**Kick-off: hollow-shaft robot joint actuator**

Builders of mid-size robot arms buy joints from us through dealers. They want a complete powered joint that bolts between two links, with the arm's cables running through its middle.

**Output**
- 363 N m continuous at 10 rpm (37 kg on a 1 m link), 762 N m peak, 14 rpm top speed, endless rotation.
- Tilting moment up to 600 N m; backlash under 1 arc minute.
- With power off, it holds 1.5 times the continuous torque. When the machine's stop cuts the supply, it must hold even if the load is driving it.
- It knows its angle and turn count at power-up.

**Fits**
- Fixed link: 170 mm H7 bore, twelve M6 holes on a 158 mm circle, bolted from the output side. The joint's own screws may take three.
- Moving link: 141 mm H7 recess, sixteen M6 bolts on a 122 mm circle. All link bolts are class 8.8.
- 48 V DC, 1.5 kW at peak; CAN.
- A 22 mm cable bundle passes through and must not touch fast parts.
- At most 165 mm long with its sockets, and 10 kg.

**Surroundings**
Dry factory air, 0 to 40 °C. The rear sits under the arm's own cover. No grease may reach the cables or the links.

**Business**
- 300 a year. Works cost at most 1,600 euros, so that dealers can sell at about 3,000.
- Dealers must be able to change the electronics on a bench without opening any greased part.
- We are a precision machine shop. We cut no gears and wind no motors, and have 3,000 euros for dedicated tooling. One fitter builds each joint with hand tools and a small press.

---

**1. Gear the motor down; do not drive directly**
The output is 363 N m × 1.05 rad/s = 380 W. A direct-drive rotor of 60 mm radius and 100 mm length would need 363 / (2π × 0.06² × 0.1) = 160 kPa of shear at its surface. The motor chosen below works at about 15 kPa, so direct drive is out. Planetary gearing needs at least two stages, and backlash under 1 arc minute then costs extra. I take a bought size 40 strain wave unit of the hat type, which comes with its own crossed roller bearing. We cut no gears, and one purchase settles teeth, output bearing and output seal.

**2. The motor fixes the ratio at 121**
A frameless 115 × 25 mm motor gives 0.293 N m/A: 4.1 N m at 14.1 A continuous and 8.8 N m at 30.2 A peak.
- At 121:1, 14 rpm is 1,694 rpm at the motor. Back EMF is 42 V at the crest, under the 48 V supply.
- At 160:1 it would be 56 V, so top speed is lost.
- At 100:1, peak torque would need about 37 A, more than the motor takes.

The gear must then reach 363 / (4.13 × 121) = 73 % efficiency at continuous load and 71 % at peak, and a little more to make up for the drag of the shaft's seals and bearings.

**3. One axis, with the front bearing inside the gear**
A 115 mm motor beside a 30 mm cable tube would reach 130 mm from the axis; the flange allows 85. So everything is ring-shaped and stacked: gear, motor, brake, encoder, drive board.

The motor housing has a boss that reaches 26 mm into the gear's hollow cup. It holds the shaft seal, a spring and the front bearing, which take 19 mm with the lip between them. Stacked behind the gear instead, they would push the motor back by at least 14 mm and use up nearly all of the 165 mm.

**4. Links seat on the bearing, not on the housing wall**
The fixed link seats on the roller bearing's outer ring, the moving link on the inner ring through the output plate and circular spline. Tilting moment therefore passes from link to link through the roller bearing. Of that moment the motor housing's flange takes only the pull of the bolts that end in it, and the wall behind it carries next to none. Torque is carried by friction, at 9 kN per M6 bolt and a coefficient of 0.15:
- output: 16 × 9,000 × 0.15 × 0.061 = 1,320 N m
- fixed side: 12 × 9,000 × 0.15 × 0.079 = 1,280 N m

Four M4 screws from behind hold the gear to the housing. They pass through the housing's flange into the threads of the flexspline's own short screws, which they replace, and leave the link all twelve holes. Three M6 screws from the front would leave it nine, good for 960 N m, and their heads would stand 6 mm out of its seat, where the link has no pockets. The fixed side is the weaker one, and every bolt in it must be tightened fully.

**5. A shaft without end play**
The wave generator is screwed straight to the motor shaft, 31 mm ahead of the front bearing's centre. At peak it pushes the shaft either way with about 2 × 762 / 0.103 × 0.07 × tan 20° = 380 N. A wave spring, pressed from 6 to 3 mm at 180 N/mm, gives 540 N rearward. The shaft stays against its rear bearing, so brake and encoder gaps move by only about 0.01 mm.

Both bearings are 50 × 65 × 7. The aluminium shaft outgrows their steel rings by 50 × 60 K × 11·10⁻⁶ = 0.033 mm when 60 K warmer, so they are ordered with C4 clearance.

Alignment is the tightest point. Position zones of 0.014 mm at the two bearing seats allow 0.007 + 0.014 × 31 / 48.5 = 0.016 mm at the wave generator, before any play. The front bearing's 0.01 mm of play in its seat adds 0.005 × 79.5 / 48.5 = 0.008 mm. The cam's H6/k6 fit can add another 0.008 mm, which makes 0.032 mm at worst. The wave generator tolerates about 0.025 mm, and the play of the brake seat's spigot and the bearings' runout are still to be added, so zones or fits must be tightened.

**6. A slow tube for the cables**
The bare shaft bore would rub the cables at about 3 m/s. A centre tube screwed to the output plate turns with the output instead. A fixed tube would need one more running seal, at the output face. The tube's 26 mm bore clears the 22 mm bundle; its wall is 1.75 mm, and 2.25 mm of air separates it from the shaft's bore, and 1 mm from the wave generator. A thin bearing in the rear cover steadies its end.

Seals run at 4.3 m/s on the shaft and 2.7 m/s between shaft and tube, both on hard steel wear sleeves rather than aluminium.

**7. Hold on the fast side**
Holding 1.5 × 363 = 545 N m at the output would take a large brake. On the motor shaft, a 6 N m permanent-magnet brake holds 6 × 121 = 726 N m. It closes without current. A shim under its disc sets the 0.2 mm gap.

A load that drives the motor feeds current back into the motor supply. Brake, gate drivers and logic therefore have their own 48 V feed, and the machine's stop contactor opens both feeds.

**8. One encoder**
A multi-turn magnetic ring sits on the brake disc, 0.5 mm from its reader. An outside cell keeps the turn count. A second encoder on the output would cost money and length; the price is that twist in the gear is not measured.

The encoder's 16-bit count starts again after 65,536 / 121 = 541 output turns, and as rotation is endless, the angle would then be lost. So a memory chip on the drive board, which needs no power to remember, stores the full count every 16,384 motor turns. At power-up the board takes the full count that agrees with the encoder and lies nearest to the stored one. That is right unless the shaft has turned another 16,384 times, or 135 output turns, without power, and the brake holds it.

**9. Electronics last in the stack**
The drive board sits behind gear, motor, brake and encoder, with the sockets for outside plugs facing rearward. The cover slides off the tube's end with its bearing. Four lead plugs and four screws then free the board, whose 34 mm bore passes over the tube. Three gap pads carry the bridge's heat into the middle shell, each 0.005 / (6 × 0.018 × 0.013) = 3.6 K/W.

**Making 300 a year without casting tools**
- **Round aluminium pieces:** turned from bar or tube, then milled or drilled, and anodised with seats masked. Each bearing seat is cut in one chucking with its spigot fit, which is what holds the alignment. The housing's gear pilot faces the other way, and must be clocked true to the bearing seat.
- **7075-T6:** only for the motor housing, which takes the link bolts' threads, and the motor shaft, which has short M2.5 threads in narrow rims. Plate, tube, brake seat, shell and cover are cheaper 6061-T6.
- **Brake disc:** mild steel, turned and zinc plated.
- **Bearing sleeve:** stainless steel, turned, so that the tube's bearing does not sit on aluminium.
- **Brake shim:** stainless steel, laser cut.
- **Drive board:** FR4.
- **Bought:** gear unit, motor, brake, encoder, bearings, seals, wear sleeves, connectors and fasteners.

**Assembly, from both ends**
1. Bond key and stator into the housing; lay in the wave spring.
2. Build up the shaft with rotor, bearings and brake seat. Guide it in on a bar against the magnets' pull, and screw the seat down against the spring.
3. Fit shaft seal and O-ring. Stand the greased gear unit on its front face and take out the flexspline's four short screws; lower the housing onto it and put in the four gear screws from behind, loosely. Turn it over and screw on the wave generator. Tighten the four gear screws while the rotor turns, so that the gear centres itself.
4. Fit the output plate.
5. Fit brake, shim and disc; check the gap.
6. Fit shell, encoder reader, pads and board; plug in the leads.
7. Pass the centre tube through from the front, with a cone to open the seal lip. Close the cover.

**Check against the brief**

| Target | Verdict |
|---|---|
| 363 N m at 10 rpm | To be tested: needs 73 % gear efficiency, and there is no fan. The gear alone then makes 523 − 380 = 143 W of heat, whose way out through the links has to be worked out first. Too low an efficiency calls for a longer motor; 16 mm of length are free |
| 762 N m peak | To be tested: needs 71 %; the bolted joints hold 1,280 N m or more; the gear's own peak rating must come from its maker |
| 14 rpm | Met on voltage, 42 of 48 V; little torque is left there |
| Endless rotation | Met by the joint; the user's cables set the limit |
| 600 N m tilting | Gear unit is rated 850 N m; to be confirmed |
| Backlash under 1 arc minute | To be tested |
| Hold 545 N m unpowered | Met, 726 N m; it would slip below the 762 N m peak |
| Hold after a stop, load driving | The brake closes if the machine's contactor has a pole in each feed; stopping a moving load is to be tested |
| Angle and turns at power-up | Met only with a 3.6 V cell that the machine must carry; the drive board's memory carries the count on past the 541 output turns at which the encoder's starts again |
| Link fits | Met on sizes: 170 and 141 mm h7, both bolt circles, with every hole free for the links' bolts. But the fixed link's bore must reach 33 mm back to the housing's h7 flange |
| 48 V, 1.5 kW, CAN | Voltage and CAN met. Motor shaft power at 762 N m and 10 rpm is 8.8 × 127 = 1,120 W; the draw is to be tested |
| 22 mm bundle | Met, 26 mm bore |
| 165 mm long | Met, 148.8 mm with the power socket |
| 10 kg | Met on an estimate of 9.0 kg |
| 0 to 40 °C, dry | To be tested; the cover's windows are open and rely on the arm's cover |
| Grease kept in | To be tested: running gaps have lip seals and the plate, tube and housing have O-rings, but the joints between the gear unit's own rings are bare metal faces, and the tube's screw holes rely on threadlocker. The bare faces need sealant, which isn't in the design yet |
| Electronics changed on a bench | Met; unplugging the board cuts the cell off from the encoder, so the turn count must be set again |
| 300 a year, 3,000 euros of tooling, one fitter | No moulds or dies; tooling and hours not costed |
| 1,600 euros | Not costed; served by the bought gear unit, one encoder, 6061 and bar stock. Quotes, hours and tooling must be added up before release |

The deep link bore, the contactor's pole in each feed and the cell all fall to the arm builders, who have yet to be asked.

design.py (build123d, millimetres) builds the pieces and their assembly, and ends with product, the parts list, where each made piece names the folder of its shop programs. Its other words: bodies: what moves as one, the first standing still; joins: how the copies of a body hold; joints: a tree, each at 0 in the pose drawn; couples: gears, screws, belts and cables; cables: drawn only; order: each copy with the way it comes from, and how far; show: about six seconds of the product at work; stands: false if it is held, hung or bolted down; mounted: what a wall, door or bench holds; part_of: the larger machine; yearly: how many are made in a year; spec: the ratings, loads, sizes and flows of such a product; drives: what moves each axis; tools: tool points with their payload; unit: two parts of one bought reducer or screw; tolerances: datums, sizes and fits that matter, by piece. Part 1 of 2:

FILE: design.py
"""Hollow-shaft robot joint, 170 mm: strain wave gear 121:1, frameless 48 V motor, brake, encoder and drive.

Every piece has its axis on z, which points from the output toward the rear cover.
"""
from math import cos, radians, sin, tan

from build123d import *


# ---- Edges and screw holes
EDGE = 0.5  # chamfers and lead-ins
BREAK = 0.3  # seams and hole mouths
ROOT = 0.4  # radius in turned corners
FINE_ROOT = 0.2  # radius at a bearing's or a wear sleeve's shoulder, no more than the ring's own
FIT = 0.04  # play of a small pilot, H7/g7
WIDE_FIT = 0.06  # play of a pilot of 100 and over, H7/f6
CLOSE_FIT = 0.01  # play of gear pilot and front bearing seat, each turned to its measured mate
SHELL_FIT = 0.1  # play of the thin shells' pilots, H8/f7
SLIP = 0.1  # play of what only needs to go in
BOND, MOTOR_BOND = 0.04, 0.1  # play of a seat for retaining compound, and for epoxy
GRIP = 0.01  # interference of the shaft bearings' journals, j6, and of the rear one's seat, M6
IN_LINE, IN_PLACE = 0.014, 0.05  # position zone of the shaft bearings' seats; place of the faces that set wave spring and brake gap
BALL_PLAY = 0.02  # between ball and raceway
DOWEL_GRIP, WEAR_GRIP, SEAL_GRIP = 0.02, 0.12, 0.2  # interference of a dowel, a wear sleeve and a seal's rubber rim
LIP_GRIP, PLUG_GRIP, SPRING_GRIP = 1.5, 0.04, 0.1  # how far seal lips, plugs and the wave spring are drawn into what they press on
POINT = 140  # drill point angle
PITCH = {1.6: 0.35, 2: 0.4, 2.5: 0.45, 3: 0.5, 4: 0.7, 5: 0.8, 6: 1}  # ISO metric coarse
CLEAR = {1.6: 1.8, 2: 2.2, 2.5: 2.9, 3: 3.4, 4: 4.5, 5: 5.5, 6: 6.6}
CAP_HEAD = {1.6: (3, 1.5), 2.5: (4.5, 2), 3: (5.5, 2.5), 4: (7, 3)}  # ISO 4762: head, key
CORD, GROOVE_W, GROOVE_DEPTH = 2, 2.7, 1.5  # O-ring face grooves, ISO 3601-2

# ---- Standard faces
RING_D, MOUNT_PCD, MOUNT_HOLES = 170, 158, 12  # fixed side: h7 pilot, M6
PLATE_D, OUTPUT_PCD, OUTPUT_HOLES, OUTPUT_HOLE_D = 141, 122, 16, 6.5  # output: h7 pilot, M6
OUTPUT_START = 180 / OUTPUT_HOLES
BODY_D = 137
BORE_D = 26
OUTPUT_TURN = -7  # how the output is clocked to the flange
REAR_TURN = 11  # how seat, shell, board and cover are clocked to the flange

# ---- Gear unit, size 40 hat type
RATIO = 121  # 240 and 242 teeth
SPLINE_D = 135
SPLINE_L, SPLINE_BORE = 17, 103
RING_FRONT, RING_L, HAT_FLANGE_T = 18, 29, 4
GEAR_L = RING_FRONT + RING_L + HAT_FLANGE_T
HAT_FLANGE_D = 169
HAT_PILOT_D, HAT_BORE, HAT_WALL, HAT_BEND, HAT_FRONT, HAT_TEETH_L = 140, 100, 0.6, 2.5, 1, 18
ROLLER_PCD, ROLLER_D, ROLLERS, ROLLER_Z, RACE_GAP = 133, 8, 46, 38, 3
OUTPUT_SEAL_D = 148
OUTPUT_SEAL_W, INNER_BORE, OUTPUT_THREAD_L = 6, 106, 12
WAVE_BORE, WAVE_W, WAVE_FRONT, WAVE_RACE_T, WAVE_BALL_D, WAVE_BALLS = 75, 15, 2, 2.3, 9, 23
CAM_WEB_FRONT, CAM_WEB_T, CAM_L, CAM_POCKET_D = 6.5, 4, 17, 60
CAM_BORE, CAM_HUB_L, CAM_RELIEF_D, CAM_COLLAR_D = 33, 4, 66, 78
HOLDERS, HAT_HOLDER_START, HAT_HOLDER_L = 4, 15, 12  # M4 screws that keep the unit together
SPLINE_HOLDER_START, SPLINE_HOLDER_L, HOLDER_SINK_D, HOLDER_SINK = 45, 20, 8, 4.5
GEAR_SCREW_L = 30  # M4 from behind, through the housing's flange, in place of the flexspline's own screws

# ---- Output plate and centre tube
PLATE_L, PLATE_EDGE = 13.7, 0.8
PLATE_T, TUBE_FLANGE_T = 5.7, 2
PLATE_SCREWS, PLATE_SCREW_L, LOW_HEAD_D, LOW_HEAD_H, PLATE_SINK_D, PLATE_SINK = 4, 16, 8.5, 3.5, 9.5, 3.8
GREASE_ID, GREASE_OD, GREASE_DEPTH = 56, 102, 1.5  # room in front of the wave generator
PLATE_ORING = 106
TUBE_FLANGE_D, TUBE_MOUTH = 49, 0.8
TUBE_SCREWS, TUBE_PCD, TUBE_SCREW_L, TUBE_SINK_D, FLAT_HEAD_D = 6, 40, 5, 5.5, 4.7
TUBE_PILOT_D, TUBE_PILOT_L, TUBE_END_D, SLEEVE_L = 32, 6.5, 28, 6
TUBE_NECK_D, TUBE_NECK_L, TUBE_BODY_D = 31, 13.5, 29.5  # the wear sleeve slides over the body, and stops on the neck
TUBE_ORING, TUBE_CORD, TUBE_GROOVE_D, TUBE_GROOVE_FRONT, TUBE_GROOVE_W = 29, 1.5, 29.7, 3, 2  # ISO 3601-2

# ---- Bearings and seals, ISO 15: bore, outside, width
SHAFT_BEARING = JOURNAL_D, SEAT_D, BEARING_W = 50, 65, 7  # 6810
TUBE_BEARING = TUBE_D, TUBE_SEAT_D, TUBE_BEARING_W = 30, 37, 4  # 6706
BEARING_BALLS = 18
SHOULDER_D, LIP_D = 53, 59  # each bears on one ring only
# The wave generator pushes the shaft either way, with 380 N at peak torque. A wave spring of 180 N/mm presses the sliding front bearing
# rearward with 540 N, so the shaft never leaves the rear bearing, beside the brake: the gaps of brake and encoder move by 0.01.
SPRING_BORE, SPRING_D, SPRING_T, SPRING_TURNS, SPRING_WAVES, SPRING_FREE, SPRING_H = 56, 64, 0.6, 3, 4, 6, 3
SHAFT_SEAL_D, SHAFT_SEAL_W = 62, 7  # ISO 6194
TUBE_SEAL_D, TUBE_SEAL_W = 37, 4  # G-type sealing ring
WEAR_T, SHAFT_WEAR_L, TUBE_WEAR_L = 0.3, 14, 8  # steel sleeves that the two fast lips run on

# ---- Motor
STATOR_D, STATOR_BORE, STACK_L, SLOTS, TOOTH_W, YOKE_T, SHOE_T = 115, 86.4, 25, 18, 7, 3.5, 1.2
WINDING_OD, WINDING_ID, OVERHANG, COIL_T = 111, 89, 5.5, 3.5
ROTOR_D, ROTOR_BORE, ROTOR_L, POLES, MAGNET_T, MAGNET_GAP = 85, 74, 27, 20, 2.3, 2
KEY_R, KEY_ANGLE, KEY_L = 57.3, 100, 6  # a dowel lies half in the housing and half in the stator's notch, behind a tooth

# ---- Motor housing, from the face that takes the gear
FLANGE_T, HOUSING_L, FLANGE_FILLET = 18, 36, 1
PILOT_L, WALL_BACK, STATOR_FRONT, WINDING_ROOM_D = 2, 1.5, 8, 112.5
BOSS_D, BOSS_L, BOSS_FILLET, BEARING_FLOOR = 76, 26, 5, -17
HOUSING_ORING = 142
SPIGOT_D, SPIGOT_L = 118, 2.5  # H6/k6, drawn home by the brake seat's screws
INNER_PCD, SEAT_SCREWS, SEAT_SCREW_L, SEAT_THREAD_L, SEAT_SINK_D, SEAT_SINK = 125, 6, 12, 8, 6, 3.5
DOWEL_D, DOWEL_L, DOWEL_DEPTH, DOWEL_HOLE_D, DOWEL_ROOM = 3, 10, 6.5, 3.1, 5
SEAT_DOWEL_L, DOWEL_ANGLE = 20, 45  # it passes through the brake seat into the middle shell, and clocks both
REAM_STOCK, REAM_ROOM = 0.2, 1

# ---- Motor shaft
SHAFT_END_D, SHAFT_BORE, COLLAR_D, COLLAR_T, HUB_L = 48, 34, 78, 2, 25.5
NOSE_D, NOSE_L = 47.5, 10  # the cam's pilot, H6/k6; the wear sleeve passes over it
CAM_PCD, CAM_SCREWS, DISC_PCD, DISC_SCREWS, SHAFT_SCREW_L, SHAFT_THREAD_L = 42.5, 8, 40, 6, 8, 7.5

# ---- Brake seat, brake and brake disc
SHELL_BORE = 133
SEAT_T, SEAT_FLOOR, SEAT_BOSS_D, SEAT_BOSS_L, SEAT_RECESS = 9.5, 3.5, 73, 1.5, 1
LEAD_R, LEAD_SLOT_R, LEAD_SLOT_L, LEAD_SLOT_W, LEAD_SLOT_CORNER = 53, 50.5, 23, 9, 2.5  # ways for the leads
BRAKE_D, BRAKE_BORE, BRAKE_L, BRAKE_FLANGE_D, BRAKE_FLANGE_T = 84, 54, 14, 100, 3
BRAKE_PCD, BRAKE_SCREWS, BRAKE_SCREW_L, COIL_OD, COIL_ID = 92, 4, 8, 76, 62
AIR_GAP, ARMATURE_T, LEAF_T, ARMATURE_PCD, ARMATURE_SCREWS, ARMATURE_SCREW_L = 0.2, 3.3, 0.5, 69, 3, 4
HEAD_ROOM_D, LEAF_BORE = 7, 60
DISC_D, DISC_T, DISC_RECESS, DISC_WEB_T, DISC_CUP_D = 78, 3.5, 2, 2.5, 45.5
BRAKE_SHIM_D, BRAKE_SHIM_T = 47, 0.5  # picked from 0.1 to 0.7 to set the air gap

# ---- Middle shell and encoder
SHELL_L = 36.5
SHELL_WALL_T, SHELL_WALL_BACK, SHELL_WELL_D, SHELL_HOLE_D = 3, 35.5, 117, 69
SEAM = 0.1  # the skirt stands off the housing, so that the screws clamp the shell's thick wall straight onto the brake seat
COVER_PILOT_D, COVER_PILOT_L = 134, 2
SHELL_SCREWS, SHELL_SCREW_START, SHELL_SCREW_L, SHELL_SINK, SMALL_SINK_D = 8, 22.5, 30, 3.5, 5
CODE_BORE, CODE_D, CODE_T = 48, 67, 4
READER_D, READER_BORE, READER_T, SENSOR_T = 82, 50, 1.6, 1
READER_PCD, READER_SCREWS, READER_SCREW_START, READER_SCREW_L = 76, 3, 30, 4  # between the sockets' pins

# ---- Drive board
BOARD_D, BOARD_BORE, BOARD_T, NOTCH_R, NOTCH_W, NOTCH_CORNER = 116, 34, 1.6, 50, 18, 2
STANDOFFS, STANDOFF_PCD, STANDOFF_START, STANDOFF_L, STANDOFF_AF, STUD_L, BOARD_SCREW_L = 4, 106, 45, 5, 3.5, 3, 4
BOARD_PIN_ANGLE, BOARD_PIN_HOLE_D = 30, 3.2  # a dowel on the standoffs' circle lets the board on one way only
PAD_R, PAD_ANGLES, PAD_L, PAD_W, PAD_T = 49, (240, 300, 330), 18, 13, 5.5  # lead each half bridge's heat to the shell
BRAKE_WAY, ENCODER_WAY, SENSOR_WAY, PHASE_WAY = LEAD_WAYS = 0, 90, 180, 270
# Sockets: radius, angle, twist from the tangent; poles, pitch, hole
SOCKETS = {
    "power": ((26, 207, 0), (2, 7.2, 4.5)),  # XT60
    "bus": ((26.5, 175, 0), (4, 2, 0.75)),  # JST PH: CAN and the control supply
    "can": ((27, 149, -7), (3, 1.25, 0.5)),  # PicoBlade
    "program": ((27, 135, 7), (3, 1.25, 0.5)),  # PicoBlade
    "battery": ((31, 99, -55), (2, 1.25, 0.5)),  # PicoBlade
    "phase": ((27, PHASE_WAY, 0), (3, 6, 2.7)),  # MR60
    "brake": ((39, BRAKE_WAY, 0), (2, 2, 0.75)),  # JST PH
    "sensor": ((39, SENSOR_WAY, 0), (2, 2, 0.75)),  # JST PH
    "encoder": ((39, ENCODER_WAY, 0), (6, 2, 0.75)),  # JST PH
}
XT60_L, XT60_W, XT60_H, XT60_KEY = 15.6, 8.2, 14, 2.7
MR60 = 20, 8, 3, 9, 9  # width, height, behind and before the pins, plug's length
PH_END, PH_SIDE = 1.95, (4.8, 1.35, 6.25, 2)  # as MR60
PH_TOP, PICOBLADE = (PH_END, 4.5, 6), (1.5, 3.2, 4.2)  # beyond the end pins, width, height
SHROUD_T, PIN_L = 0.6, 3

# ---- Rear cover
COVER_L, COVER_T, COVER_HOLE_D = 18.5, 2.5, 33
COVER_SEAM, SEAM_BREAK = 0.2, 0.2
COVER_SCREWS, COVER_PCD, COVER_SCREW_L, COVER_SINK, COVER_THREAD_L = 4, 129, 16, 6, 7
COVER_ROOM_D, LUG_R, LUG_BLEND, COVER_BOSS_D, COVER_BOSS_L = 131, 4, 5, 41, 4.5
COVER_PIN_PCD, COVER_PIN_ANGLE = 127, 135  # a dowel clocks the cover by a fifth lug
# Windows: radius, angle, twist from the tangent, length, width
WINDOWS = [(26.2, 207, 0, 17, 11), (26.5, 178, 0, 14, 8.5), (27, 142, 0, 13, 6.5), (31, 99, -55, 7.5, 5.5)]
WINDOW_CORNER = 1.2
LAMP_HOLES, LAMP_HOLE_D = [(33, 14), (28.5, 77)], 2
LABEL_W, LABEL_T, LABEL_FRONT, LABEL_END = 15, 0.1, 10, 58.5
LABEL_SPAN = 38

# ---- Stations along the axis, from the output face
GEAR_AT = PLATE_T
SHAFT_AT = GEAR_AT + CAM_WEB_FRONT + CAM_WEB_T
HOUSING_AT = GEAR_AT + GEAR_L
SPRING_AT = HOUSING_AT + BEARING_FLOOR
FRONT_BEARING_AT = SPRING_AT + SPRING_H
STATOR_AT = HOUSING_AT + STATOR_FRONT
KEY_AT = STATOR_AT + STACK_L - KEY_L
ROTOR_AT = STATOR_AT - (ROTOR_L - STACK_L) / 2
SEAT_AT = SHELL_AT = HOUSING_AT + HOUSING_L
REAR_BEARING_AT = SEAT_AT - SEAT_BOSS_L
BRAKE_AT = SEAT_AT + SEAT_T - SEAT_RECESS
ARMATURE_AT = BRAKE_AT + BRAKE_L + AIR_GAP
DISC_AT = ARMATURE_AT + ARMATURE_T + LEAF_T
READER_AT = SHELL_AT + SHELL_WALL_BACK
BOARD_AT = READER_AT + STANDOFF_L
BOARD_TOP = BOARD_AT + BOARD_T
COVER_AT = SHELL_AT + SHELL_L
BODY_L = COVER_AT + COVER_L
TUBE_L = BODY_L - COVER_T
SHAFT_L = DISC_AT + DISC_RECESS - BRAKE_SHIM_T - SHAFT_AT
TUBE_SEAL_FLOOR = TUBE_SEAL_W + BREAK
COVER_DEPTH = COVER_L - COVER_T
SHELL_TOP = SHELL_L + COVER_PILOT_L
DISC_L = DISC_T + CODE_T
TUBE_HEAD_SINK = (TUBE_SINK_D - FLAT_HEAD_D) / 2

# ---- Turned outlines, front to rear: (diameter, z, edge); an edge over 0 is a chamfer, under 0 a radius
PLATE_OUTSIDE = [(PLATE_D, 0, PLATE_EDGE), (PLATE_D, PLATE_L, BREAK)]
PLATE_INSIDE = [
    (TUBE_FLANGE_D, 0, BREAK), (TUBE_FLANGE_D, TUBE_FLANGE_T, -ROOT), (TUBE_PILOT_D, TUBE_FLANGE_T, EDGE),
    (TUBE_PILOT_D, PLATE_T, BREAK), (SPLINE_D + WIDE_FIT, PLATE_T, -ROOT), (SPLINE_D + WIDE_FIT, PLATE_L, EDGE)]

TUBE_OUTSIDE = [
    (TUBE_FLANGE_D - 2 * SLIP, 0, BREAK), (TUBE_FLANGE_D - 2 * SLIP, TUBE_FLANGE_T, EDGE),
    (TUBE_PILOT_D - FIT, TUBE_FLANGE_T, -ROOT), (TUBE_PILOT_D - FIT, TUBE_PILOT_L, FINE_ROOT), (TUBE_NECK_D, TUBE_PILOT_L, -FINE_ROOT),
    (TUBE_NECK_D, TUBE_NECK_L, 0), (TUBE_D, TUBE_NECK_L, -FINE_ROOT), (TUBE_D, TUBE_NECK_L + TUBE_WEAR_L, 0), (TUBE_BODY_D, TUBE_NECK_L + TUBE_WEAR_L + 1, 0),
    (TUBE_BODY_D, TUBE_L - SLEEVE_L, BREAK), (TUBE_END_D - BOND, TUBE_L - SLEEVE_L, -FINE_ROOT), (TUBE_END_D - BOND, TUBE_L, BREAK)]
TUBE_INSIDE = [(BORE_D, 0, TUBE_MOUTH), (BORE_D, TUBE_L, BREAK)]

SLEEVE_OUTSIDE = [(TUBE_D - FIT, 0, BREAK), (TUBE_D - FIT, SLEEVE_L, BREAK)]
SLEEVE_INSIDE = [(TUBE_END_D, 0, BREAK), (TUBE_END_D, SLEEVE_L, BREAK)]

HOUSING_OUTSIDE = [
    (BOSS_D, -BOSS_L, EDGE), (BOSS_D, -PILOT_L, -BOSS_FILLET), (HAT_PILOT_D - CLOSE_FIT, -PILOT_L, EDGE), (HAT_PILOT_D - CLOSE_FIT, 0, -ROOT),
    (RING_D, 0, EDGE), (RING_D, FLANGE_T, EDGE), (BODY_D, FLANGE_T, -FLANGE_FILLET), (BODY_D, HOUSING_L, BREAK)]
HOUSING_INSIDE = [
    (SHAFT_SEAL_D, -BOSS_L, EDGE), (SHAFT_SEAL_D, SHAFT_SEAL_W - BOSS_L, -ROOT), (LIP_D, SHAFT_SEAL_W - BOSS_L, BREAK),
    (LIP_D, BEARING_FLOOR, BREAK), (SEAT_D + CLOSE_FIT, BEARING_FLOOR, -ROOT), (SEAT_D + CLOSE_FIT, WALL_BACK, EDGE),
    (WINDING_ROOM_D, WALL_BACK, -1), (WINDING_ROOM_D, STATOR_FRONT, 0), (STATOR_D + MOTOR_BOND, STATOR_FRONT, -ROOT),
    (STATOR_D + MOTOR_BOND, HOUSING_L - SPIGOT_L - EDGE, EDGE), (SPIGOT_D, HOUSING_L - SPIGOT_L - EDGE, -ROOT), (SPIGOT_D, HOUSING_L, EDGE)]

FRONT_JOURNAL = FRONT_BEARING_AT - 1 - SHAFT_AT
FRONT_SHOULDER = FRONT_BEARING_AT + BEARING_W - SHAFT_AT
HUB_FRONT = ROTOR_AT - SHAFT_AT
REAR_SHOULDER = REAR_BEARING_AT - SHAFT_AT
REAR_JOURNAL = REAR_SHOULDER + BEARING_W + 1
SHAFT_OUTSIDE = [
    (NOSE_D, 0, EDGE), (NOSE_D, NOSE_L, 0), (SHAFT_END_D, NOSE_L + 1, 0), (SHAFT_END_D, FRONT_JOURNAL, -FINE_ROOT),
    (JOURNAL_D + GRIP, FRONT_JOURNAL, EDGE), (JOURNAL_D + GRIP, FRONT_SHOULDER, -FINE_ROOT),
    (SHOULDER_D, FRONT_SHOULDER, BREAK), (SHOULDER_D, HUB_FRONT - COLLAR_T, -2),
    (COLLAR_D, HUB_FRONT - COLLAR_T, BREAK), (COLLAR_D, HUB_FRONT, BREAK),
    (ROTOR_BORE - MOTOR_BOND, HUB_FRONT, -ROOT), (ROTOR_BORE - MOTOR_BOND, HUB_FRONT + HUB_L, EDGE),
    (SHOULDER_D, HUB_FRONT + HUB_L, -ROOT), (SHOULDER_D, REAR_SHOULDER, BREAK),
    (JOURNAL_D + GRIP, REAR_SHOULDER, -FINE_ROOT), (JOURNAL_D + GRIP, REAR_JOURNAL, EDGE),
    (SHAFT_END_D - FIT, REAR_JOURNAL, -ROOT), (SHAFT_END_D - FIT, SHAFT_L, BREAK)]
SHAFT_INSIDE = [(TUBE_SEAL_D, 0, EDGE), (TUBE_SEAL_D, TUBE_SEAL_FLOOR, -ROOT), (SHAFT_BORE, TUBE_SEAL_FLOOR, BREAK), (SHAFT_BORE, SHAFT_L, EDGE)]

SEAT_LIP = BEARING_W - SEAT_BOSS_L
SEAT_OUTSIDE = [(SPIGOT_D, -SPIGOT_L, EDGE), (SPIGOT_D, 0, -ROOT), (SHELL_BORE - SHELL_FIT, 0, BREAK), (SHELL_BORE - SHELL_FIT, SEAT_T, EDGE)]
SEAT_INSIDE = [
    (WINDING_ROOM_D, -SPIGOT_L, BREAK), (WINDING_ROOM_D, -SEAT_BOSS_L, -ROOT), (SEAT_D - GRIP, -SEAT_BOSS_L, EDGE),
    (SEAT_D - GRIP, SEAT_LIP, -FINE_ROOT), (LIP_D, SEAT_LIP, BREAK), (LIP_D, SEAT_T - SEAT_RECESS, BREAK),
    (BRAKE_FLANGE_D + WIDE_FIT, SEAT_T - SEAT_RECESS, -ROOT), (BRAKE_FLANGE_D + WIDE_FIT, SEAT_T, BREAK)]

DISC_OUTSIDE = [(DISC_D, 0, BREAK), (DISC_D, DISC_T, BREAK), (CODE_BORE - BOND, DISC_T, -ROOT), (CODE_BORE - BOND, DISC_L, BREAK)]
DISC_INSIDE = [
    (SHAFT_END_D, 0, BREAK), (SHAFT_END_D, DISC_RECESS, -ROOT), (SHAFT_BORE, DISC_RECESS, BREAK),
    (SHAFT_BORE, DISC_RECESS + DISC_WEB_T, BREAK), (DISC_CUP_D, DISC_RECESS + DISC_WEB_T, -ROOT), (DISC_CUP_D, DISC_L, BREAK)]

SHELL_WALL_FRONT = SHELL_WALL_BACK - SHELL_WALL_T
SHELL_OUTSIDE = [(BODY_D, SEAM, BREAK), (BODY_D, SHELL_L, SEAM_BREAK), (COVER_PILOT_D - SHELL_FIT, SHELL_L, -ROOT), (COVER_PILOT_D - SHELL_FIT, SHELL_TOP, EDGE)]
SHELL_INSIDE = [
    (SHELL_BORE, SEAM, EDGE), (SHELL_BORE, SEAT_T, -ROOT), (SHELL_WELL_D, SEAT_T, BREAK),
    (SHELL_WELL_D, SHELL_WALL_FRONT, -ROOT), (SHELL_HOLE_D, SHELL_WALL_FRONT, BREAK),
    (SHELL_HOLE_D, SHELL_WALL_BACK, BREAK), (SHELL_WELL_D, SHELL_WALL_BACK, -ROOT), (SHELL_WELL_D, SHELL_TOP, BREAK)]

COVER_BOSS_TOP = COVER_DEPTH - COVER_BOSS_L
COVER_WELL_D = COVER_PCD - 2 * LUG_R - 1
COVER_OUTSIDE = [(BODY_D, COVER_SEAM, SEAM_BREAK), (BODY_D, COVER_L, EDGE)]
COVER_INSIDE = [
    (COVER_PILOT_D, COVER_SEAM, BREAK), (COVER_PILOT_D, COVER_PILOT_L, -ROOT), (COVER_WELL_D, COVER_PILOT_L, 0),
    (COVER_WELL_D, COVER_BOSS_TOP, -ROOT), (TUBE_SEAT_D + BOND, COVER_BOSS_TOP, EDGE), (TUBE_SEAT_D + BOND, COVER_DEPTH, -FINE_ROOT),
    (COVER_HOLE_D, COVER_DEPTH, 0), (COVER_HOLE_D, COVER_L, EDGE)]

FRONT, BACK = -1, 1
UP = (Align.CENTER, Align.CENTER, Align.MIN)
DOWN = (Align.CENTER, Align.CENTER, Align.MAX)


def polar(radius, angle):
    return radius * cos(radians(angle)), radius * sin(radians(angle))


def bolt_circle(pcd, count, start=0):
    return [polar(pcd / 2, start + 360 * k / count) for k in range(count)]


def tangent(radius, angle, twist=0):
    """A place on a circle, with x along the tangent and -y outward."""
    return Location(polar(radius, angle), angle + 90 + twist)


def groove_diameters(oring):
    """Inside and outside of the face groove for an O-ring of that bore."""
    return oring + CORD - GROOVE_W, oring + CORD + GROOVE_W


def drill_depth(size, thread_length):
    return thread_length + 3 * PITCH[size]


def half_section(outside, inside=()):
    """The sketch that a round piece is revolved from."""
    corners = [*outside, *reversed(inside)]
    with BuildSketch(Plane.XZ) as section:
        with BuildLine():
            Polyline([(d / 2, z) for d, z, _ in corners], close=True)
        make_face()
        for d, z, edge in corners:
            corner = section.vertices().sort_by_distance((d / 2, z))[0]
            if edge > 0:
                chamfer(corner, edge)
            elif edge < 0:
                fillet(corner, -edge)
    return section.sketch


def ring_section(bore, outside, front, back, edge=0):
    return half_section([(outside, front, edge), (outside, back, edge)], [(bore, front, edge), (bore, back, edge)])


def on_face(z, side, points):
    """Places on the face at z that looks to the FRONT or to the BACK."""
    return [Location((x, y, z), (0, 90 - 90 * side, 0)) for x, y in points]


def hole(*steps, mouth=0, far_mouth=0, blind=False):
    """The room of a stepped hole along -z: (diameter, depth) for each step, with chamfered mouths or a drill's point."""
    wall, top = [], 0
    for d, depth in steps:
        wall += [(d, -top, 0), (d, -depth, 0)]
        top = depth
    first, last = steps[0][0], steps[-1][0]
    if mouth:
        wall[:1] = [(first + 2 * mouth, 0, 0), (first, -mouth, 0)]
    if far_mouth:
        wall[-1:] = [(last, far_mouth - top, 0), (last + 2 * far_mouth, -top, 0)]
    tip = top + (last / 2 / tan(radians(POINT / 2)) if blind else 0)
    with BuildPart(mode=Mode.PRIVATE) as room:
        revolve(half_section([(0, 0, 0), *wall, (0, -tip, 0)]), Axis.Z)
    return room.part


def tapped(size, thread_length):
    """The room of a blind tapped hole."""
    return hole((size, thread_length), (size - PITCH[size], drill_depth(size, thread_length)), blind=True)


def dowel_hole():
    """The room of a blind reamed hole."""
    return hole((DOWEL_D - DOWEL_GRIP, DOWEL_DEPTH), (DOWEL_D - REAM_STOCK, DOWEL_DEPTH + REAM_ROOM), mouth=BREAK, blind=True)


def dowel_room():
    """The room of a blind hole that slides over a dowel."""
    return hole((DOWEL_HOLE_D, DOWEL_ROOM), mouth=BREAK, blind=True)


def lead_slots(ways):
    """Openings that the leads pass through with their plugs on."""
    with BuildSketch() as slots:
        with Locations([tangent(LEAD_SLOT_R, way) for way in ways]):
            RectangleRounded(LEAD_SLOT_L, LEAD_SLOT_W, LEAD_SLOT_CORNER)
    return slots.sketch


def cover_room(stock=0):
    """The cover's room, between the lugs for its screws and its dowel; stock is left on its walls."""
    wall = COVER_ROOM_D / 2 - stock
    with BuildSketch() as room:
        Circle(wall)
        for count, start in ((COVER_SCREWS, 0), (1, COVER_PIN_ANGLE)):
            with PolarLocations(COVER_PCD / 2, count, start):
                Circle(LUG_R + stock, mode=Mode.SUBTRACT)
        fillet([v for v in room.vertices() if abs(Vector(v).length - wall) < 0.01], LUG_BLEND - stock)
    return room.sketch


def pin_row(socket):
    """A socket's pins, along its own x."""
    poles, pitch, _ = SOCKETS[socket][1]
    return [((k - (poles - 1) / 2) * pitch, 0) for k in range(poles)]


MOUNT_POINTS = bolt_circle(MOUNT_PCD, MOUNT_HOLES)
HAT_HOLDER_POINTS = bolt_circle(MOUNT_PCD, HOLDERS, HAT_HOLDER_START)
OUTPUT_POINTS = bolt_circle(OUTPUT_PCD, OUTPUT_HOLES, OUTPUT_START)
PLATE_SCREW_POINTS = bolt_circle(OUTPUT_PCD, PLATE_SCREWS)
SPLINE_HOLDER_POINTS = bolt_circle(OUTPUT_PCD, HOLDERS, SPLINE_HOLDER_START)
TUBE_POINTS = bolt_circle(TUBE_PCD, TUBE_SCREWS, 90 - OUTPUT_START)
CAM_POINTS = bolt_circle(CAM_PCD, CAM_SCREWS)
DISC_POINTS = bolt_circle(DISC_PCD, DISC_SCREWS)
CAM_PIN_POINTS = bolt_circle(CAM_PCD, 1, 180 / CAM_SCREWS)
DISC_PIN_POINTS = bolt_circle(DISC_PCD, 1, 180 / DISC_SCREWS)
SEAT_POINTS = bolt_circle(INNER_PCD, SEAT_SCREWS)
DOWEL_POINTS = bolt_circle(INNER_PCD, 1, DOWEL_ANGLE)
HOUSING_SEAT_POINTS = bolt_circle(INNER_PCD, SEAT_SCREWS, REAR_TURN)
HOUSING_DOWEL_POINTS = bolt_circle(INNER_PCD, 1, DOWEL_ANGLE + REAR_TURN)
STATOR_KEY_POINTS = [polar(KEY_R, KEY_ANGLE)]
HOUSING_KEY_POINTS = [polar(KEY_R, KEY_ANGLE + REAR_TURN)]
BRAKE_POINTS = bolt_circle(BRAKE_PCD, BRAKE_SCREWS, 180 / BRAKE_SCREWS)
ARMATURE_POINTS = bolt_circle(ARMATURE_PCD, ARMATURE_SCREWS)
SHELL_POINTS = bolt_circle(INNER_PCD, SHELL_SCREWS, SHELL_SCREW_START)
READER_POINTS = bolt_circle(READER_PCD, READER_SCREWS, READER_SCREW_START)
STANDOFF_POINTS = bolt_circle(STANDOFF_PCD, STANDOFFS, STANDOFF_START)
BOARD_PIN_POINTS = bolt_circle(STANDOFF_PCD, 1, BOARD_PIN_ANGLE)
COVER_POINTS = bolt_circle(COVER_PCD, COVER_SCREWS)
COVER_PIN_POINTS = bolt_circle(COVER_PIN_PCD, 1, COVER_PIN_ANGLE)
LAMP_POINTS = [polar(*lamp) for lamp in LAMP_HOLES]
BRAKE_SHIM_HOLES = (DISC_POINTS, CLEAR[2.5]), (DISC_PIN_POINTS, DOWEL_HOLE_D), ([(0, 0)], SHAFT_BORE)
SEAT_WAYS = SENSOR_WAY, PHASE_WAY


# ---- Pieces that the shop makes
def make_output_plate():
    with BuildPart() as plate:
        revolve(half_section(PLATE_OUTSIDE, PLATE_INSIDE), Axis.Z)
        revolve(ring_section(GREASE_ID, GREASE_OD, PLATE_T - GREASE_DEPTH, PLATE_T), Axis.Z, mode=Mode.SUBTRACT)
        revolve(ring_section(*groove_diameters(PLATE_ORING), PLATE_T - GROOVE_DEPTH, PLATE_T), Axis.Z, mode=Mode.SUBTRACT)
        with Locations(on_face(0, FRONT, OUTPUT_POINTS)):
            CounterSinkHole(OUTPUT_HOLE_D / 2, OUTPUT_HOLE_D / 2 + EDGE, PLATE_T, 90)
        with Locations(on_face(0, FRONT, PLATE_SCREW_POINTS)):
            add(hole((PLATE_SINK_D, PLATE_SINK), (CLEAR[5], PLATE_T), mouth=EDGE), mode=Mode.SUBTRACT)
        with Locations(on_face(0, FRONT, TUBE_POINTS)):
            Hole(2.5 / 2, PLATE_T)
    return plate.part


def make_centre_tube():
    with BuildPart() as tube:
        revolve(half_section(TUBE_OUTSIDE, TUBE_INSIDE), Axis.Z)
        revolve(ring_section(TUBE_GROOVE_D, TUBE_PILOT_D, TUBE_GROOVE_FRONT, TUBE_GROOVE_FRONT + TUBE_GROOVE_W), Axis.Z, mode=Mode.SUBTRACT)
        with Locations(on_face(0, FRONT, TUBE_POINTS)):
            CounterSinkHole(CLEAR[2.5] / 2, TUBE_SINK_D / 2, TUBE_FLANGE_T, 90)
    return tube.part


def make_bearing_sleeve():
    with BuildPart() as sleeve:
        revolve(half_section(SLEEVE_OUTSIDE, SLEEVE_INSIDE), Axis.Z)
    return sleeve.part


def make_motor_housing():
    with BuildPart() as housing:
        revolve(half_section(HOUSING_OUTSIDE, HOUSING_INSIDE), Axis.Z)
        revolve(ring_section(*groove_diameters(HOUSING_ORING), 0, GROOVE_DEPTH), Axis.Z, mode=Mode.SUBTRACT)
        with Locations(on_face(0, FRONT, MOUNT_POINTS)):
            add(hole((6, FLANGE_T), mouth=BREAK, far_mouth=EDGE), mode=Mode.SUBTRACT)
        with Locations(on_face(0, FRONT, HAT_HOLDER_POINTS)):
            Hole(CLEAR[4] / 2, FLANGE_T)
        with Locations(on_face(HOUSING_L, BACK, HOUSING_SEAT_POINTS)):
            add(tapped(3, SEAT_THREAD_L), mode=Mode.SUBTRACT)
        with Locations(on_face(HOUSING_L, BACK, HOUSING_DOWEL_POINTS)):
            add(dowel_hole(), mode=Mode.SUBTRACT)
        with Locations(on_face(HOUSING_L, BACK, HOUSING_KEY_POINTS)):
            Hole(DOWEL_HOLE_D / 2, SEAT_AT - KEY_AT)
    return housing.part


def make_motor_shaft():
    with BuildPart() as shaft:
        revolve(half_section(SHAFT_OUTSIDE, SHAFT_INSIDE), Axis.Z)
        with Locations(on_face(0, FRONT, CAM_POINTS) + on_face(SHAFT_L, BACK, DISC_POINTS)):
            add(tapped(2.5, SHAFT_THREAD_L), mode=Mode.SUBTRACT)
        with Locations(on_face(0, FRONT, CAM_PIN_POINTS) + on_face(SHAFT_L, BACK, DISC_PIN_POINTS)):
            add(dowel_hole(), mode=Mode.SUBTRACT)
    return shaft.part


def make_brake_shim():
    with BuildPart() as shim:
        with BuildSketch():
            Circle(BRAKE_SHIM_D / 2)
            for points, d in BRAKE_SHIM_HOLES:
                with Locations(points):
                    Circle(d / 2, mode=Mode.SUBTRACT)
        extrude(amount=BRAKE_SHIM_T)
    return shim.part


def make_brake_seat():
    with BuildPart() as seat:
        revolve(half_section(SEAT_OUTSIDE, SEAT_INSIDE), Axis.Z)
        revolve(ring_section(SEAT_BOSS_D, WINDING_ROOM_D, -SPIGOT_L, SEAT_FLOOR), Axis.Z, mode=Mode.SUBTRACT)
        extrude(lead_slots(SEAT_WAYS), SEAT_T, dir=(0, 0, 1), mode=Mode.SUBTRACT)
        with Locations(on_face(SEAT_T, BACK, SEAT_POINTS)):
            CounterBoreHole(CLEAR[3] / 2, SEAT_SINK_D / 2, SEAT_SINK, SEAT_T)
        for points, d in ((SHELL_POINTS, 2.5), (BRAKE_POINTS, 3), (DOWEL_POINTS, DOWEL_HOLE_D)):
            with Locations(on_face(SEAT_T, BACK, points)):
                Hole(d / 2, SEAT_T)
    return seat.part


def make_brake_disc():
    with BuildPart() as disc:
        revolve(half_section(DISC_OUTSIDE, DISC_INSIDE), Axis.Z)
        for points, d in ((DISC_POINTS, CLEAR[2.5]), (DISC_PIN_POINTS, DOWEL_HOLE_D), (ARMATURE_POINTS, 3)):
            with Locations(on_face(0, FRONT, points)):
                Hole(d / 2, DISC_L)
    return disc.part


def make_middle_shell():
    with BuildPart() as shell:
        revolve(half_section(SHELL_OUTSIDE, SHELL_INSIDE), Axis.Z)
        extrude(lead_slots(LEAD_WAYS), SHELL_TOP, dir=(0, 0, 1), mode=Mode.SUBTRACT)
        with Locations(on_face(SHELL_TOP, BACK, SHELL_POINTS)):
            CounterBoreHole(CLEAR[2.5] / 2, SMALL_SINK_D / 2, SHELL_SINK, SHELL_TOP - SEAT_T)
        with Locations(on_face(SHELL_TOP, BACK, COVER_POINTS)):
            add(tapped(2.5, COVER_THREAD_L), mode=Mode.SUBTRACT)
        for points, d in ((STANDOFF_POINTS, 2), (READER_POINTS, 1.6)):
            with Locations(on_face(SHELL_WALL_BACK, BACK, points)):
                Hole(d / 2, SHELL_WALL_T)
        with Locations(on_face(SHELL_TOP, BACK, COVER_PIN_POINTS) + on_face(SHELL_WALL_BACK, BACK, BOARD_PIN_POINTS)):
            add(dowel_hole(), mode=Mode.SUBTRACT)
        with Locations(on_face(SEAT_T, FRONT, DOWEL_POINTS)):
            add(dowel_room(), mode=Mode.SUBTRACT)
    return shell.part


def make_rear_cover():
    with BuildPart() as cover:
        revolve(half_section(COVER_OUTSIDE, COVER_INSIDE), Axis.Z)
        with BuildSketch():
            add(cover_room())
            Circle(COVER_BOSS_D / 2, mode=Mode.SUBTRACT)
        extrude(amount=COVER_DEPTH, mode=Mode.SUBTRACT)
        with BuildSketch(Plane.XY.offset(COVER_DEPTH)):
            for *place, length, width in WINDOWS:
                with Locations(tangent(*place)):
                    RectangleRounded(length, width, WINDOW_CORNER)
            with Locations(LAMP_POINTS):
                Circle(LAMP_HOLE_D / 2)
        extrude(amount=COVER_T, mode=Mode.SUBTRACT)
        with Locations(on_face(COVER_L, BACK, COVER_POINTS)):
            CounterBoreHole(CLEAR[2.5] / 2, SMALL_SINK_D / 2, COVER_SINK, COVER_L)
        with Locations(on_face(COVER_PILOT_L, FRONT, COVER_PIN_POINTS)):
            add(dowel_room(), mode=Mode.SUBTRACT)
    return cover.part


def board_outline():
    with BuildSketch() as outline:
        Circle(BOARD_D / 2)
        Circle(BOARD_BORE / 2, mode=Mode.SUBTRACT)
        with Locations([tangent(BOARD_D / 2, way) for way in LEAD_WAYS]):
            RectangleRounded(NOTCH_W, BOARD_D - 2 * NOTCH_R, NOTCH_CORNER, mode=Mode.SUBTRACT)
    return outline.sketch


def make_drive_board():
    with BuildPart() as board:
        with BuildSketch():
            add(board_outline())
            with Locations(STANDOFF_POINTS):
                Circle(CLEAR[2] / 2, mode=Mode.SUBTRACT)
            with Locations(BOARD_PIN_POINTS):
                Circle(BOARD_PIN_HOLE_D / 2, mode=Mode.SUBTRACT)
            for socket, (place, (_, _, d)) in SOCKETS.items():
                with Locations(tangent(*place)), Locations(pin_row(socket)):
                    Circle(d / 2, mode=Mode.SUBTRACT)
        extrude(amount=BOARD_T)
    return board.part


# ---- The gear unit, from the circular spline's face
RACE_TIP = ROLLER_D * sin(radians(45)) + 0.05
RING_BACK = RING_FRONT + RING_L
SEAL_FRONT = RING_FRONT + EDGE


def raceway(side):
    """The V of the outer (1) or inner (-1) ring, front to rear."""
    rim, half = ROLLER_PCD + side * RACE_GAP, RACE_TIP - RACE_GAP / 2
    return [(rim, ROLLER_Z - half, 0), (ROLLER_PCD + side * 2 * RACE_TIP, ROLLER_Z, 0), (rim, ROLLER_Z + half, 0)]


def make_outer_ring():
    bore, floor = ROLLER_PCD + RACE_GAP, SEAL_FRONT + OUTPUT_SEAL_W
    with BuildPart() as ring:
        revolve(half_section(
            [(RING_D, RING_FRONT, EDGE), (RING_D, RING_BACK, EDGE)],
            [(OUTPUT_SEAL_D, RING_FRONT, EDGE), (OUTPUT_SEAL_D, floor, 0), (bore, floor, 0), *raceway(1),
             (bore, RING_BACK - 1, 0), (HAT_PILOT_D, RING_BACK - 1, 0), (HAT_PILOT_D, RING_BACK, 0)]), Axis.Z)
        with Locations(on_face(RING_FRONT, FRONT, MOUNT_POINTS)):
            CounterSinkHole(CLEAR[6] / 2, CLEAR[6] / 2 + BREAK, RING_L, 90)
        with Locations(on_face(RING_BACK, BACK, HAT_HOLDER_POINTS)):
            add(tapped(4, HAT_HOLDER_L - 2), mode=Mode.SUBTRACT)
    return ring.part


def make_inner_ring():
    rim, land = ROLLER_PCD - RACE_GAP, ROLLER_Z - RACE_TIP
    with BuildPart() as ring:
        revolve(half_section(
            [(SPLINE_D, SPLINE_L, BREAK), (SPLINE_D, land - 1, 0), (rim, land, 0), *raceway(-1), (rim, RING_BACK - 1, EDGE)],
            [(INNER_BORE, SPLINE_L, EDGE), (INNER_BORE, RING_BACK - 1, 2)]), Axis.Z)
        with Locations(on_face(SPLINE_L, FRONT, OUTPUT_POINTS)):
            add(tapped(6, OUTPUT_THREAD_L), mode=Mode.SUBTRACT)
        with Locations(on_face(SPLINE_L, FRONT, SPLINE_HOLDER_POINTS)):
            add(tapped(4, SPLINE_HOLDER_L / 2), mode=Mode.SUBTRACT)
    return ring.part


def make_crossed_rollers():
    with BuildPart() as rollers:
        revolve(ring_section(ROLLER_PCD - 2, ROLLER_PCD + 2, ROLLER_Z - 1, ROLLER_Z + 1), Axis.Z)  # spacers
        for lean, start in ((45, 0), (-45, 360 / ROLLERS)):
            with Locations((0, 0, ROLLER_Z)), PolarLocations(ROLLER_PCD / 2, ROLLERS // 2, start):
                Cylinder(ROLLER_D / 2 - 0.05, ROLLER_D - 0.5, rotation=(0, lean, 0))
    return rollers.part


def lip_seal(shaft, outside, width):
    """A radial lip seal, open to +z; a slim one has thinner walls and less grip."""
    wall = min(1, (outside - shaft) / 12)
    with BuildPart() as seal:
        revolve(half_section(
            [(outside, 0, BREAK), (outside, width, EDGE)],
            [(shaft + 1, 0, 0), (shaft + 1, width / 2, 0), (shaft - LIP_GRIP * wall, width * 0.7, 0), (shaft + 1, width - EDGE, 0),
             (shaft + 4 * wall, width - EDGE, 0), (shaft + 4 * wall, 1.5, 0), (outside - 3 * wall, 1.5, 0), (outside - 3 * wall, width, 0)]), Axis.Z)
    return seal.part


def make_output_seal():
    return lip_seal(SPLINE_D, OUTPUT_SEAL_D, OUTPUT_SEAL_W)


def make_circular_spline():
    with BuildPart() as spline:
        revolve(ring_section(SPLINE_BORE, SPLINE_D, 0, SPLINE_L, BREAK), Axis.Z)
        with Locations(on_face(0, FRONT, OUTPUT_POINTS)):
            Hole(OUTPUT_HOLE_D / 2, SPLINE_L)
        with Locations(on_face(0, FRONT, PLATE_SCREW_POINTS)):
            Hole(5 / 2, SPLINE_L)
        with Locations(on_face(0, FRONT, SPLINE_HOLDER_POINTS)):
            CounterBoreHole(CLEAR[4] / 2, HOLDER_SINK_D / 2, HOLDER_SINK, SPLINE_L)
    return spline.part


def make_flexspline():
    tips, tube, band = SPLINE_BORE - SLIP, HAT_BORE + 2 * HAT_WALL, HAT_FRONT + HAT_TEETH_L
    with BuildPart() as hat:
        revolve(half_section(
            [(tips, HAT_FRONT, 0), (tips, band, 0), (tube, band + 3, 0), (tube, RING_BACK, -HAT_BEND),
             (HAT_FLANGE_D, RING_BACK, BREAK), (HAT_FLANGE_D, GEAR_L, BREAK)],
            [(HAT_BORE, HAT_FRONT, 0), (HAT_BORE, RING_BACK + HAT_WALL, -HAT_BEND - HAT_WALL),
             (HAT_PILOT_D, RING_BACK + HAT_WALL, -1), (HAT_PILOT_D, GEAR_L, BREAK)]), Axis.Z)
        for points, size in ((MOUNT_POINTS, 6), (HAT_HOLDER_POINTS, 4)):
            with Locations(on_face(GEAR_L, BACK, points)):
                Hole(CLEAR[size] / 2, HAT_FLANGE_T)
    return hat.part


def make_wave_bearing():
    outside, back = HAT_BORE - SLIP, WAVE_FRONT + WAVE_W
    with BuildPart() as bearing:
        revolve(ring_section(WAVE_BORE, WAVE_BORE + 2 * WAVE_RACE_T, WAVE_FRONT, back, BREAK), Axis.Z)
        with Locations((0, 0, WAVE_FRONT + WAVE_W / 2)), PolarLocations((WAVE_BORE + outside) / 4, WAVE_BALLS, 5):
            Sphere(WAVE_BALL_D / 2, rotation=(0, 0, 90))
        revolve(ring_section(outside - 2 * WAVE_RACE_T, outside, WAVE_FRONT, back, BREAK), Axis.Z)
    return bearing.part


def make_wave_cam():
    seat, web, back = WAVE_FRONT + WAVE_W, CAM_WEB_FRONT + CAM_WEB_T, WAVE_FRONT + CAM_L
    with BuildPart() as cam:
        revolve(half_section(
            [(WAVE_BORE, WAVE_FRONT, EDGE), (WAVE_BORE, seat, 0), (CAM_COLLAR_D, seat, 0), (CAM_COLLAR_D, back, BREAK)],
            [(CAM_POCKET_D, WAVE_FRONT, EDGE), (CAM_POCKET_D, CAM_WEB_FRONT, -1), (CAM_BORE, CAM_WEB_FRONT, EDGE),
             (CAM_BORE, web, BREAK), (NOSE_D, web, 0), (NOSE_D, web + CAM_HUB_L, EDGE),
             (CAM_RELIEF_D, web + CAM_HUB_L, -1), (CAM_RELIEF_D, back, EDGE)]), Axis.Z)
        for points, d in ((CAM_POINTS, CLEAR[2.5]), (CAM_PIN_POINTS, DOWEL_HOLE_D)):
            with Locations(on_face(CAM_WEB_FRONT, FRONT, points)):
                Hole(d / 2, CAM_WEB_T)
    return cam.part


# ---- Motor, brake and encoder
def make_stator_core():
    with BuildPart() as core:
        revolve(half_section([(STATOR_D, 0, BREAK), (STATOR_D, STACK_L, BREAK)], [(STATOR_BORE, 0, 0), (STATOR_BORE, STACK_L, 0)]), Axis.Z)
        with BuildSketch():
            Circle(STATOR_D / 2 - YOKE_T)
            Circle(STATOR_BORE / 2 + SHOE_T, mode=Mode.SUBTRACT)
            with PolarLocations(STATOR_BORE / 2, SLOTS, 180 / SLOTS):
                Rectangle(3 * SHOE_T, 2)
            with PolarLocations(STATOR_D / 2 - YOKE_T, SLOTS):
                Rectangle(STATOR_D - STATOR_BORE, TOOTH_W, mode=Mode.SUBTRACT)
            with Locations(STATOR_KEY_POINTS):
                Circle(DOWEL_HOLE_D / 2)
        extrude(amount=STACK_L, mode=Mode.SUBTRACT)
    return core.part


def make_stator_winding():
    coil_l, depth = STACK_L + 2 * COIL_T, STATOR_D / 2 - YOKE_T - 0.6 - WINDING_ID / 2
    with BuildPart() as coil:
        with BuildSketch(Plane.YZ.offset(WINDING_ID / 2)), Locations((0, STACK_L / 2)):
            RectangleRounded(TOOTH_W + 2 * COIL_T, coil_l, COIL_T)
            Rectangle(TOOTH_W, STACK_L, mode=Mode.SUBTRACT)
        extrude(amount=depth)
    with BuildPart() as winding:
        revolve(ring_section(WINDING_ID - 1, WINDING_OD, STACK_L + COIL_T - 1, STACK_L + OVERHANG, EDGE), Axis.Z)  # star point and thermistor, potted
        with PolarLocations(0, SLOTS):
            add(coil.part)
    return winding.part

def make_rotor():
    with BuildPart() as rotor:
        revolve(half_section([(ROTOR_D, 0, 0), (ROTOR_D, ROTOR_L, 0)], [(ROTOR_BORE, 0, EDGE), (ROTOR_BORE, ROTOR_L, EDGE)]), Axis.Z)
        with PolarLocations(ROTOR_D / 2, POLES):
            Box(2 * MAGNET_T, MAGNET_GAP, ROTOR_L, align=UP, mode=Mode.SUBTRACT)
    return rotor.part


def make_brake_magnet():
    with BuildPart() as magnet:
        revolve(half_section(
            [(BRAKE_FLANGE_D, 0, BREAK), (BRAKE_FLANGE_D, BRAKE_FLANGE_T, BREAK), (BRAKE_D, BRAKE_FLANGE_T, 0), (BRAKE_D, BRAKE_L, BREAK)],
            [(BRAKE_BORE, 0, EDGE), (BRAKE_BORE, BRAKE_L, BREAK)]), Axis.Z)
        revolve(ring_section(COIL_ID, COIL_OD, BRAKE_L - 1, BRAKE_L), Axis.Z, mode=Mode.SUBTRACT)  # the potted coil, between the poles
        with Locations(on_face(0, FRONT, BRAKE_POINTS)):
            Hole(CLEAR[3] / 2, BRAKE_FLANGE_T)
    return magnet.part


def make_brake_armature():
    with BuildPart() as armature:
        revolve(ring_section(BRAKE_BORE, BRAKE_D, 0, ARMATURE_T, BREAK), Axis.Z)
        revolve(ring_section(LEAF_BORE, DISC_D, ARMATURE_T, ARMATURE_T + LEAF_T), Axis.Z)  # riveted leaf spring
        with Locations(on_face(0, FRONT, ARMATURE_POINTS)):
            CounterBoreHole(CLEAR[3] / 2, HEAD_ROOM_D / 2, ARMATURE_T, ARMATURE_T + LEAF_T)
    return armature.part


def make_encoder_ring():
    with BuildPart() as ring:
        revolve(ring_section(CODE_BORE, CODE_D, 0, CODE_T, BREAK), Axis.Z)
    return ring.part


def make_encoder_reader():
    with BuildPart() as reader:
        revolve(half_section(
            [(SHELL_HOLE_D - SLIP, -SENSOR_T, BREAK), (SHELL_HOLE_D - SLIP, 0, 0), (READER_D, 0, 0), (READER_D, READER_T, 0)],
            [(READER_BORE, -SENSOR_T, 0), (READER_BORE, READER_T, 0)]), Axis.Z)
        with Locations(on_face(0, FRONT, READER_POINTS)):
            Hole(CLEAR[1.6] / 2, READER_T)
    return reader.part


# ---- Bearings, seals and pads
def bearing_ring(bore, outside, width, outer, balls):
    """One ring of a shielded ball bearing; the balls are drawn as part of one ring"""
    wall, ball, track = 0.15 * (outside - bore), 0.275 * (outside - bore), (bore + outside) / 4
    low, high = bore + 2 * wall, outside - 2 * wall
    with BuildPart() as ring:
        if outer:
            revolve(half_section([(outside, 0, BREAK), (outside, width, BREAK)], [(high, 0, 0), (high, width, 0)]), Axis.Z)
            for z in (BREAK, width - 2 * BREAK):
                revolve(ring_section(low + SLIP, high, z, z + BREAK), Axis.Z)
        else:
            revolve(half_section([(low, 0, 0), (low, width, 0)], [(bore, 0, BREAK), (bore, width, BREAK)]), Axis.Z)
        with Locations((0, 0, width / 2)):
            if balls:
                with PolarLocations(track, BEARING_BALLS, 10):
                    Sphere(ball / 2, rotation=(0, 0, 90))
            else:
                Torus(track, ball / 2 + BALL_PLAY, mode=Mode.SUBTRACT)
    return ring.part


def make_shaft_bearing_inner():
    return bearing_ring(*SHAFT_BEARING, outer=False, balls=True)


def make_shaft_bearing_outer():
    return bearing_ring(*SHAFT_BEARING, outer=True, balls=False)


def make_tube_bearing_inner():
    return bearing_ring(*TUBE_BEARING, outer=False, balls=False)


def make_tube_bearing_outer():
    return bearing_ring(*TUBE_BEARING, outer=True, balls=True)


def make_shaft_seal():
    return lip_seal(SHAFT_END_D + 2 * WEAR_T, SHAFT_SEAL_D + SEAL_GRIP, SHAFT_SEAL_W)


def make_tube_seal():
    return lip_seal(TUBE_D + 2 * WEAR_T, TUBE_SEAL_D + SEAL_GRIP, TUBE_SEAL_W)


def wear_sleeve(seat, length):
    """A thin sleeve that is pressed onto a seat, with its lead-in at z = 0."""
    bore, outside = seat - WEAR_GRIP, seat + 2 * WEAR_T
    with BuildPart() as sleeve:
        revolve(half_section([(outside, 0, 0), (outside, length, FINE_ROOT)], [(bore, 0, FINE_ROOT), (bore, length, 0)]), Axis.Z)
    return sleeve.part


def make_wave_spring():
    """Its crests reach into the faces that they press on; the nested turns are drawn as one"""
    stack, wave, steps = SPRING_TURNS * SPRING_T, 360 / SPRING_WAVES, 8
    with BuildPart() as one_wave:
        for k in range(steps + 1):
            rise = (SPRING_H + 2 * SPRING_GRIP - stack) * sin(radians(180 * k / steps)) ** 2 - SPRING_GRIP
            with BuildSketch(Plane.XZ.rotated((0, 0, wave * k / steps))), Locations(((SPRING_BORE + SPRING_D) / 4, stack / 2 + rise)):
                Rectangle((SPRING_D - SPRING_BORE) / 2, stack)
        loft()
    with BuildPart() as spring:
        with PolarLocations(0, SPRING_WAVES):
            add(one_wave.part)
    return spring.part


def oring(bore, cord=CORD):
    with BuildPart() as ring:
        Torus((bore + cord) / 2, cord / 2)
    return ring.part


def make_thermal_pad():
    """Drawn free; the board squeezes it by a tenth."""
    with BuildPart() as pad:
        Box(PAD_L, PAD_W, PAD_T, align=UP)
    return pad.part


# ---- Sockets and plugs; z = 0 is the board's top
def add_pins(socket):
    with Locations(pin_row(socket)):
        Cylinder(SOCKETS[socket][1][2] / 2 - 0.05, PIN_L, align=DOWN)


def make_power_socket():
    with BuildPart() as socket:
        with BuildSketch() as shroud:
            RectangleRounded(XT60_L, XT60_W, EDGE)
            with Locations((-XT60_L / 2, XT60_W / 2), (-XT60_L / 2, -XT60_W / 2)):
                RegularPolygon(XT60_KEY, 4, mode=Mode.SUBTRACT)
        extrude(amount=XT60_H)
        with BuildSketch(Plane.XY.offset(XT60_H)):
            add(shroud.sketch)
            offset(amount=-SHROUD_T, kind=Kind.INTERSECTION)
        extrude(amount=-XT60_H / 2, mode=Mode.SUBTRACT)
        with Locations(pin_row("power")):
            Cylinder(1.75, XT60_H - 1, align=UP)
        add_pins("power")
    return socket.part


def top_socket(socket, end, width, height):
    """A keyed header that is plugged along the axis."""
    row = pin_row(socket)
    length = 2 * (row[-1][0] + end)
    with BuildPart() as header:
        Box(length, width, height, align=UP)
        with Locations((0, 0, height)):
            Box(length - 2 * SHROUD_T, width - 2 * SHROUD_T, height - 1.2, align=DOWN, mode=Mode.SUBTRACT)
        with Locations((0, width / 2, height)):
            Box(length / 3, width / 2, height / 2, align=DOWN, mode=Mode.SUBTRACT)
        with Locations(row):
            Box(0.4, 0.4, height - 1, align=UP)
        add_pins(socket)
    return header.part


def side_sizes(socket):
    return MR60 if socket == "phase" else (2 * (pin_row(socket)[-1][0] + PH_END), *PH_SIDE)


def side_mouth(socket, over=0):
    """The keyed mouth of a header that is plugged from the rim, on its front face."""
    width, height, _, front, _ = side_sizes(socket)
    with BuildSketch(Plane.XZ.offset(front)) as mouth:
        with Locations((0, height / 2)):
            Rectangle(width - 2 * SHROUD_T + over, height - 2 * SHROUD_T + over)
        chamfer(mouth.vertices().group_by(Axis.Y)[-1], height / 5)
    return mouth.sketch


def side_socket(socket):
    width, height, back, front, _ = side_sizes(socket)
    with BuildPart() as header:
        with Locations((0, (back - front) / 2)):
            Box(width, back + front, height, align=UP)
        extrude(side_mouth(socket), front * 0.7, dir=(0, 1, 0), mode=Mode.SUBTRACT)
        add_pins(socket)
    return header.part


def side_plug(socket):
    width, height, _, front, length = side_sizes(socket)
    with BuildPart() as plug:
        with Locations((0, -front - length / 2, height / 2)):
            Box(width, length, height - 0.4)
        extrude(side_mouth(socket, PLUG_GRIP), front * 0.7 - EDGE, dir=(0, 1, 0))
    return plug.part


# ---- Fasteners and label
def screw(size, length, head, key=0, cross=0):
    """head: its outline from the shank upward; key: a hexagon socket; cross: a cross recess."""
    top = head[-1][1]
    with BuildPart() as fastener:
        revolve(half_section([(0, -length, 0), (size, -length, 0.12 * size), *head, (0, top, 0)]), Axis.Z)
        if key:
            with BuildSketch(Plane.XY.offset(top)):
                RegularPolygon(key / 2, 6, major_radius=False)
            extrude(amount=-0.55 * top, mode=Mode.SUBTRACT)
        if cross:
            with BuildSketch(Plane.XZ, Plane.YZ):
                Polygon((-cross / 2, top), (-cross / 8, top - cross / 2), (cross / 8, top - cross / 2), (cross / 2, top), align=None)
            extrude(amount=cross / 9, both=True, mode=Mode.SUBTRACT)
    return fastener.part


def cap_screw(size, length):
    d, key = CAP_HEAD[size]
    return screw(size, length, [(size, 0, 0), (d, 0, 0), (d, size, size / 10)], key=key)


def make_plate_screw():
    return screw(5, PLATE_SCREW_L, [(5, 0, 0), (LOW_HEAD_D, 0, 0), (LOW_HEAD_D, LOW_HEAD_H, BREAK)], key=3)
